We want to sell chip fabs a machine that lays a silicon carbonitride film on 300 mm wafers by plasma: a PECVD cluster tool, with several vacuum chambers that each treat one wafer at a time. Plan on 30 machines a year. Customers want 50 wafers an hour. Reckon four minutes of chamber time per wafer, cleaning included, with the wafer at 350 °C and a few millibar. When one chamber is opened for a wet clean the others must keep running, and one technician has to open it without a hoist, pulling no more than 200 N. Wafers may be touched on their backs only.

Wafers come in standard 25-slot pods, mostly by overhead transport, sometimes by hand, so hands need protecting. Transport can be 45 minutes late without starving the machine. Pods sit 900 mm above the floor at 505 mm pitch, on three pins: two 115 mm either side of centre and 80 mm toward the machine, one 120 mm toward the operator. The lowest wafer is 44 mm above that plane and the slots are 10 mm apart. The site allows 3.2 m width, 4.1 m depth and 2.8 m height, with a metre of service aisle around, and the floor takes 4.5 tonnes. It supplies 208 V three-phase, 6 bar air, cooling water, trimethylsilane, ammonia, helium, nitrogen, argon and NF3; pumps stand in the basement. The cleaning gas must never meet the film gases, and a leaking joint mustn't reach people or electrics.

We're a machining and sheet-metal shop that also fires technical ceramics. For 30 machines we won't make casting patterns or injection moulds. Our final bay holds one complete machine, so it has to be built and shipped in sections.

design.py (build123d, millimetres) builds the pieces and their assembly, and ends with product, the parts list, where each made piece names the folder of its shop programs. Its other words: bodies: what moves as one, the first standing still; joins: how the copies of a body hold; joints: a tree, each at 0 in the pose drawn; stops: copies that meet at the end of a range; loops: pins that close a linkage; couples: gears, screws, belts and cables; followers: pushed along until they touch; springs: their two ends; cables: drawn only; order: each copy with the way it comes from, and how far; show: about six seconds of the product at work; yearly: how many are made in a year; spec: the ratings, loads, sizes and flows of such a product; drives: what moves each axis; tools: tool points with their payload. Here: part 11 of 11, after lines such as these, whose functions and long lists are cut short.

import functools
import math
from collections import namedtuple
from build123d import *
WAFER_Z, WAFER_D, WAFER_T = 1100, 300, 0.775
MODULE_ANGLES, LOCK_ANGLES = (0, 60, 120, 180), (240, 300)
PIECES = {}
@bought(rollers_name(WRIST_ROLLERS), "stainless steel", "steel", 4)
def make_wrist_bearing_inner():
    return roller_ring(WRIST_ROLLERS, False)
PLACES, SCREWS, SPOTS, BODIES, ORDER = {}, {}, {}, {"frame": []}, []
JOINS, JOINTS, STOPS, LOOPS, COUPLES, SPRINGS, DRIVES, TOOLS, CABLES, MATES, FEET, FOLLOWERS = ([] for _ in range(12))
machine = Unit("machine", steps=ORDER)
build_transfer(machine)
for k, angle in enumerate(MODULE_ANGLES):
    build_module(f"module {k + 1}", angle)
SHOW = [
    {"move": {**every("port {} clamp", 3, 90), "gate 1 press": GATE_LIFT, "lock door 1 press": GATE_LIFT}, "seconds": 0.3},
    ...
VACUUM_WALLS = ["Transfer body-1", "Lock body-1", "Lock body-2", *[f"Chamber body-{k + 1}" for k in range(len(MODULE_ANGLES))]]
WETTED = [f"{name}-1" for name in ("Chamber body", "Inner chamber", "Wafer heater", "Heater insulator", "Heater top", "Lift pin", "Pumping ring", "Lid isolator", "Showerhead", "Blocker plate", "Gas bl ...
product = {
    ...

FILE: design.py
    "pieces": {name: PIECES[name] for name in PLACES},
    "bodies": BODIES,
    "joins": JOINS,
    "joints": JOINTS,
    "stops": STOPS,
    "loops": LOOPS,
    "couples": COUPLES,
    "followers": FOLLOWERS,
    "springs": SPRINGS,
    "drives": DRIVES,
    "tools": TOOLS,
    # Supplies: 208 V three-phase and earth come up through the floor, 63 A to each module and 20 A to the front end, each to its main switch and contactor;
    #   the site brings the cords and their strain relief. A rail supply in each gives 24 V 10 A. Every branch is under 3 m long and ends at a unit with its own fuses.
    #   Air 6 bar, water 4 bar and gases 2 bar end at connectors under the base. Pumps and chiller stand apart.
    # The holes that leads pass in the back wall, the mast, the posts and the console get edge trim, which is not drawn
    # Module, behind the contactor: RF generator 3 kW (near post) -> coax -> match -> strap -> gas block -> plasma -> buried electrode -> rod -> earth braid -> chamber -> lid -> shield;
    #   remote source 6 kW (through the shelf); heater coil 3 kW and its thermocouple from the heater controller (through the stem), which limits the cold coil's current;
    #   lift motor and brake from the servo drive. Before the contactor: the computer, which sets the generator.
    # Module, 24 V: match, shield fans, throttle, gauge and flow controllers on the fieldbus; the inner chamber from the valve terminal, the six sticks' and both final valves by tubes from the head's pilot island;
    #   the switches of lid, both rear doors, duct door, side panel, vacuum, extraction and flow, the leak detector, and the limit controller, which has a thermocouple of its own,
    #   in series to the interlock board, whose two relays feed the contactor's coil and the pilots of NF3, NH3, trimethylsilane and helium. Argon and nitrogen don't hang on it.
    # Module, fluids: six gases in jointless tube up the far post to their sticks in the gas box; the box's extraction down the same post;
    #   NF3 and argon -> clean manifold -> final valve -> near post -> remote source; the other four -> gas manifold -> final valve -> far post -> gas break -> gas block;
    #   one spool works both final valves, and the chamber is purged and pumped between them; nitrogen also vents the chamber, whose lid then lifts by itself;
    #   water at 20 C through generator, source, gas block and flow switch in series, and at 80 C through the walls.
    # Front end: the filter's fan takes 208 V from the main switch. One servo drive runs the air robot's lift and three joints, the other the ring motors and the vacuum lift;
    #   the rail's valve terminal works the suction of blade and aligner, reads edge sensor and roof sockets, and passes air and fieldbus on to four more;
    #   each port's island works its dock, clamp, keys, door, drop and cups, and reads their reed switches, the pod sensors and the mapper;
    #   the stand's terminal works eight gates (one hose opens, one shuts), two pedestals, three pump valves and the vent valves, and reads their switches, the gauges and the air pressure;
    #   the aligner's stepper, display, console, lamps and towers hang on the 24 V terminal row.
    # Safety relay, first zone: both stop buttons drop its own contactor and, by a cable along the floor, each module's; the switches of service, button, aligner and bottom door
    #   and of the transfer lid drop its own alone. Second zone: the light curtain only holds the ports' valves and the overhead transport while it is broken.
    # Earth: a green and yellow wire goes from each terminal row to the frame that carries it.
    # Utility box: suction, nitrogen and air. Transfer section: three forelines KF40, nitrogen to three vent valves (the locks' through hand valves), and water through both cooling pedestals.
    "cables": CABLES,
    "order": ORDER,
    "show": SHOW,
    "spec": {
        "size": [2886, 3708, 2505],
        "grams": 3800000,
        "mates": MATES,
        "vacuum": VACUUM_WALLS,
        "mbar": 0.01,
        "bake_c": 80,
        "wetted": WETTED,
        "meets": ["NF3", "NH3", "F plasma"],
        "bar": 2,
        "wafer": WAFER_D,
        "range_c": [20, 400],
        "volts": 208,
        "watts": 60000,
        "hot": {f"Heater coil-{k + 1}": 450 for k in range(len(MODULE_ANGLES))},
    },
}
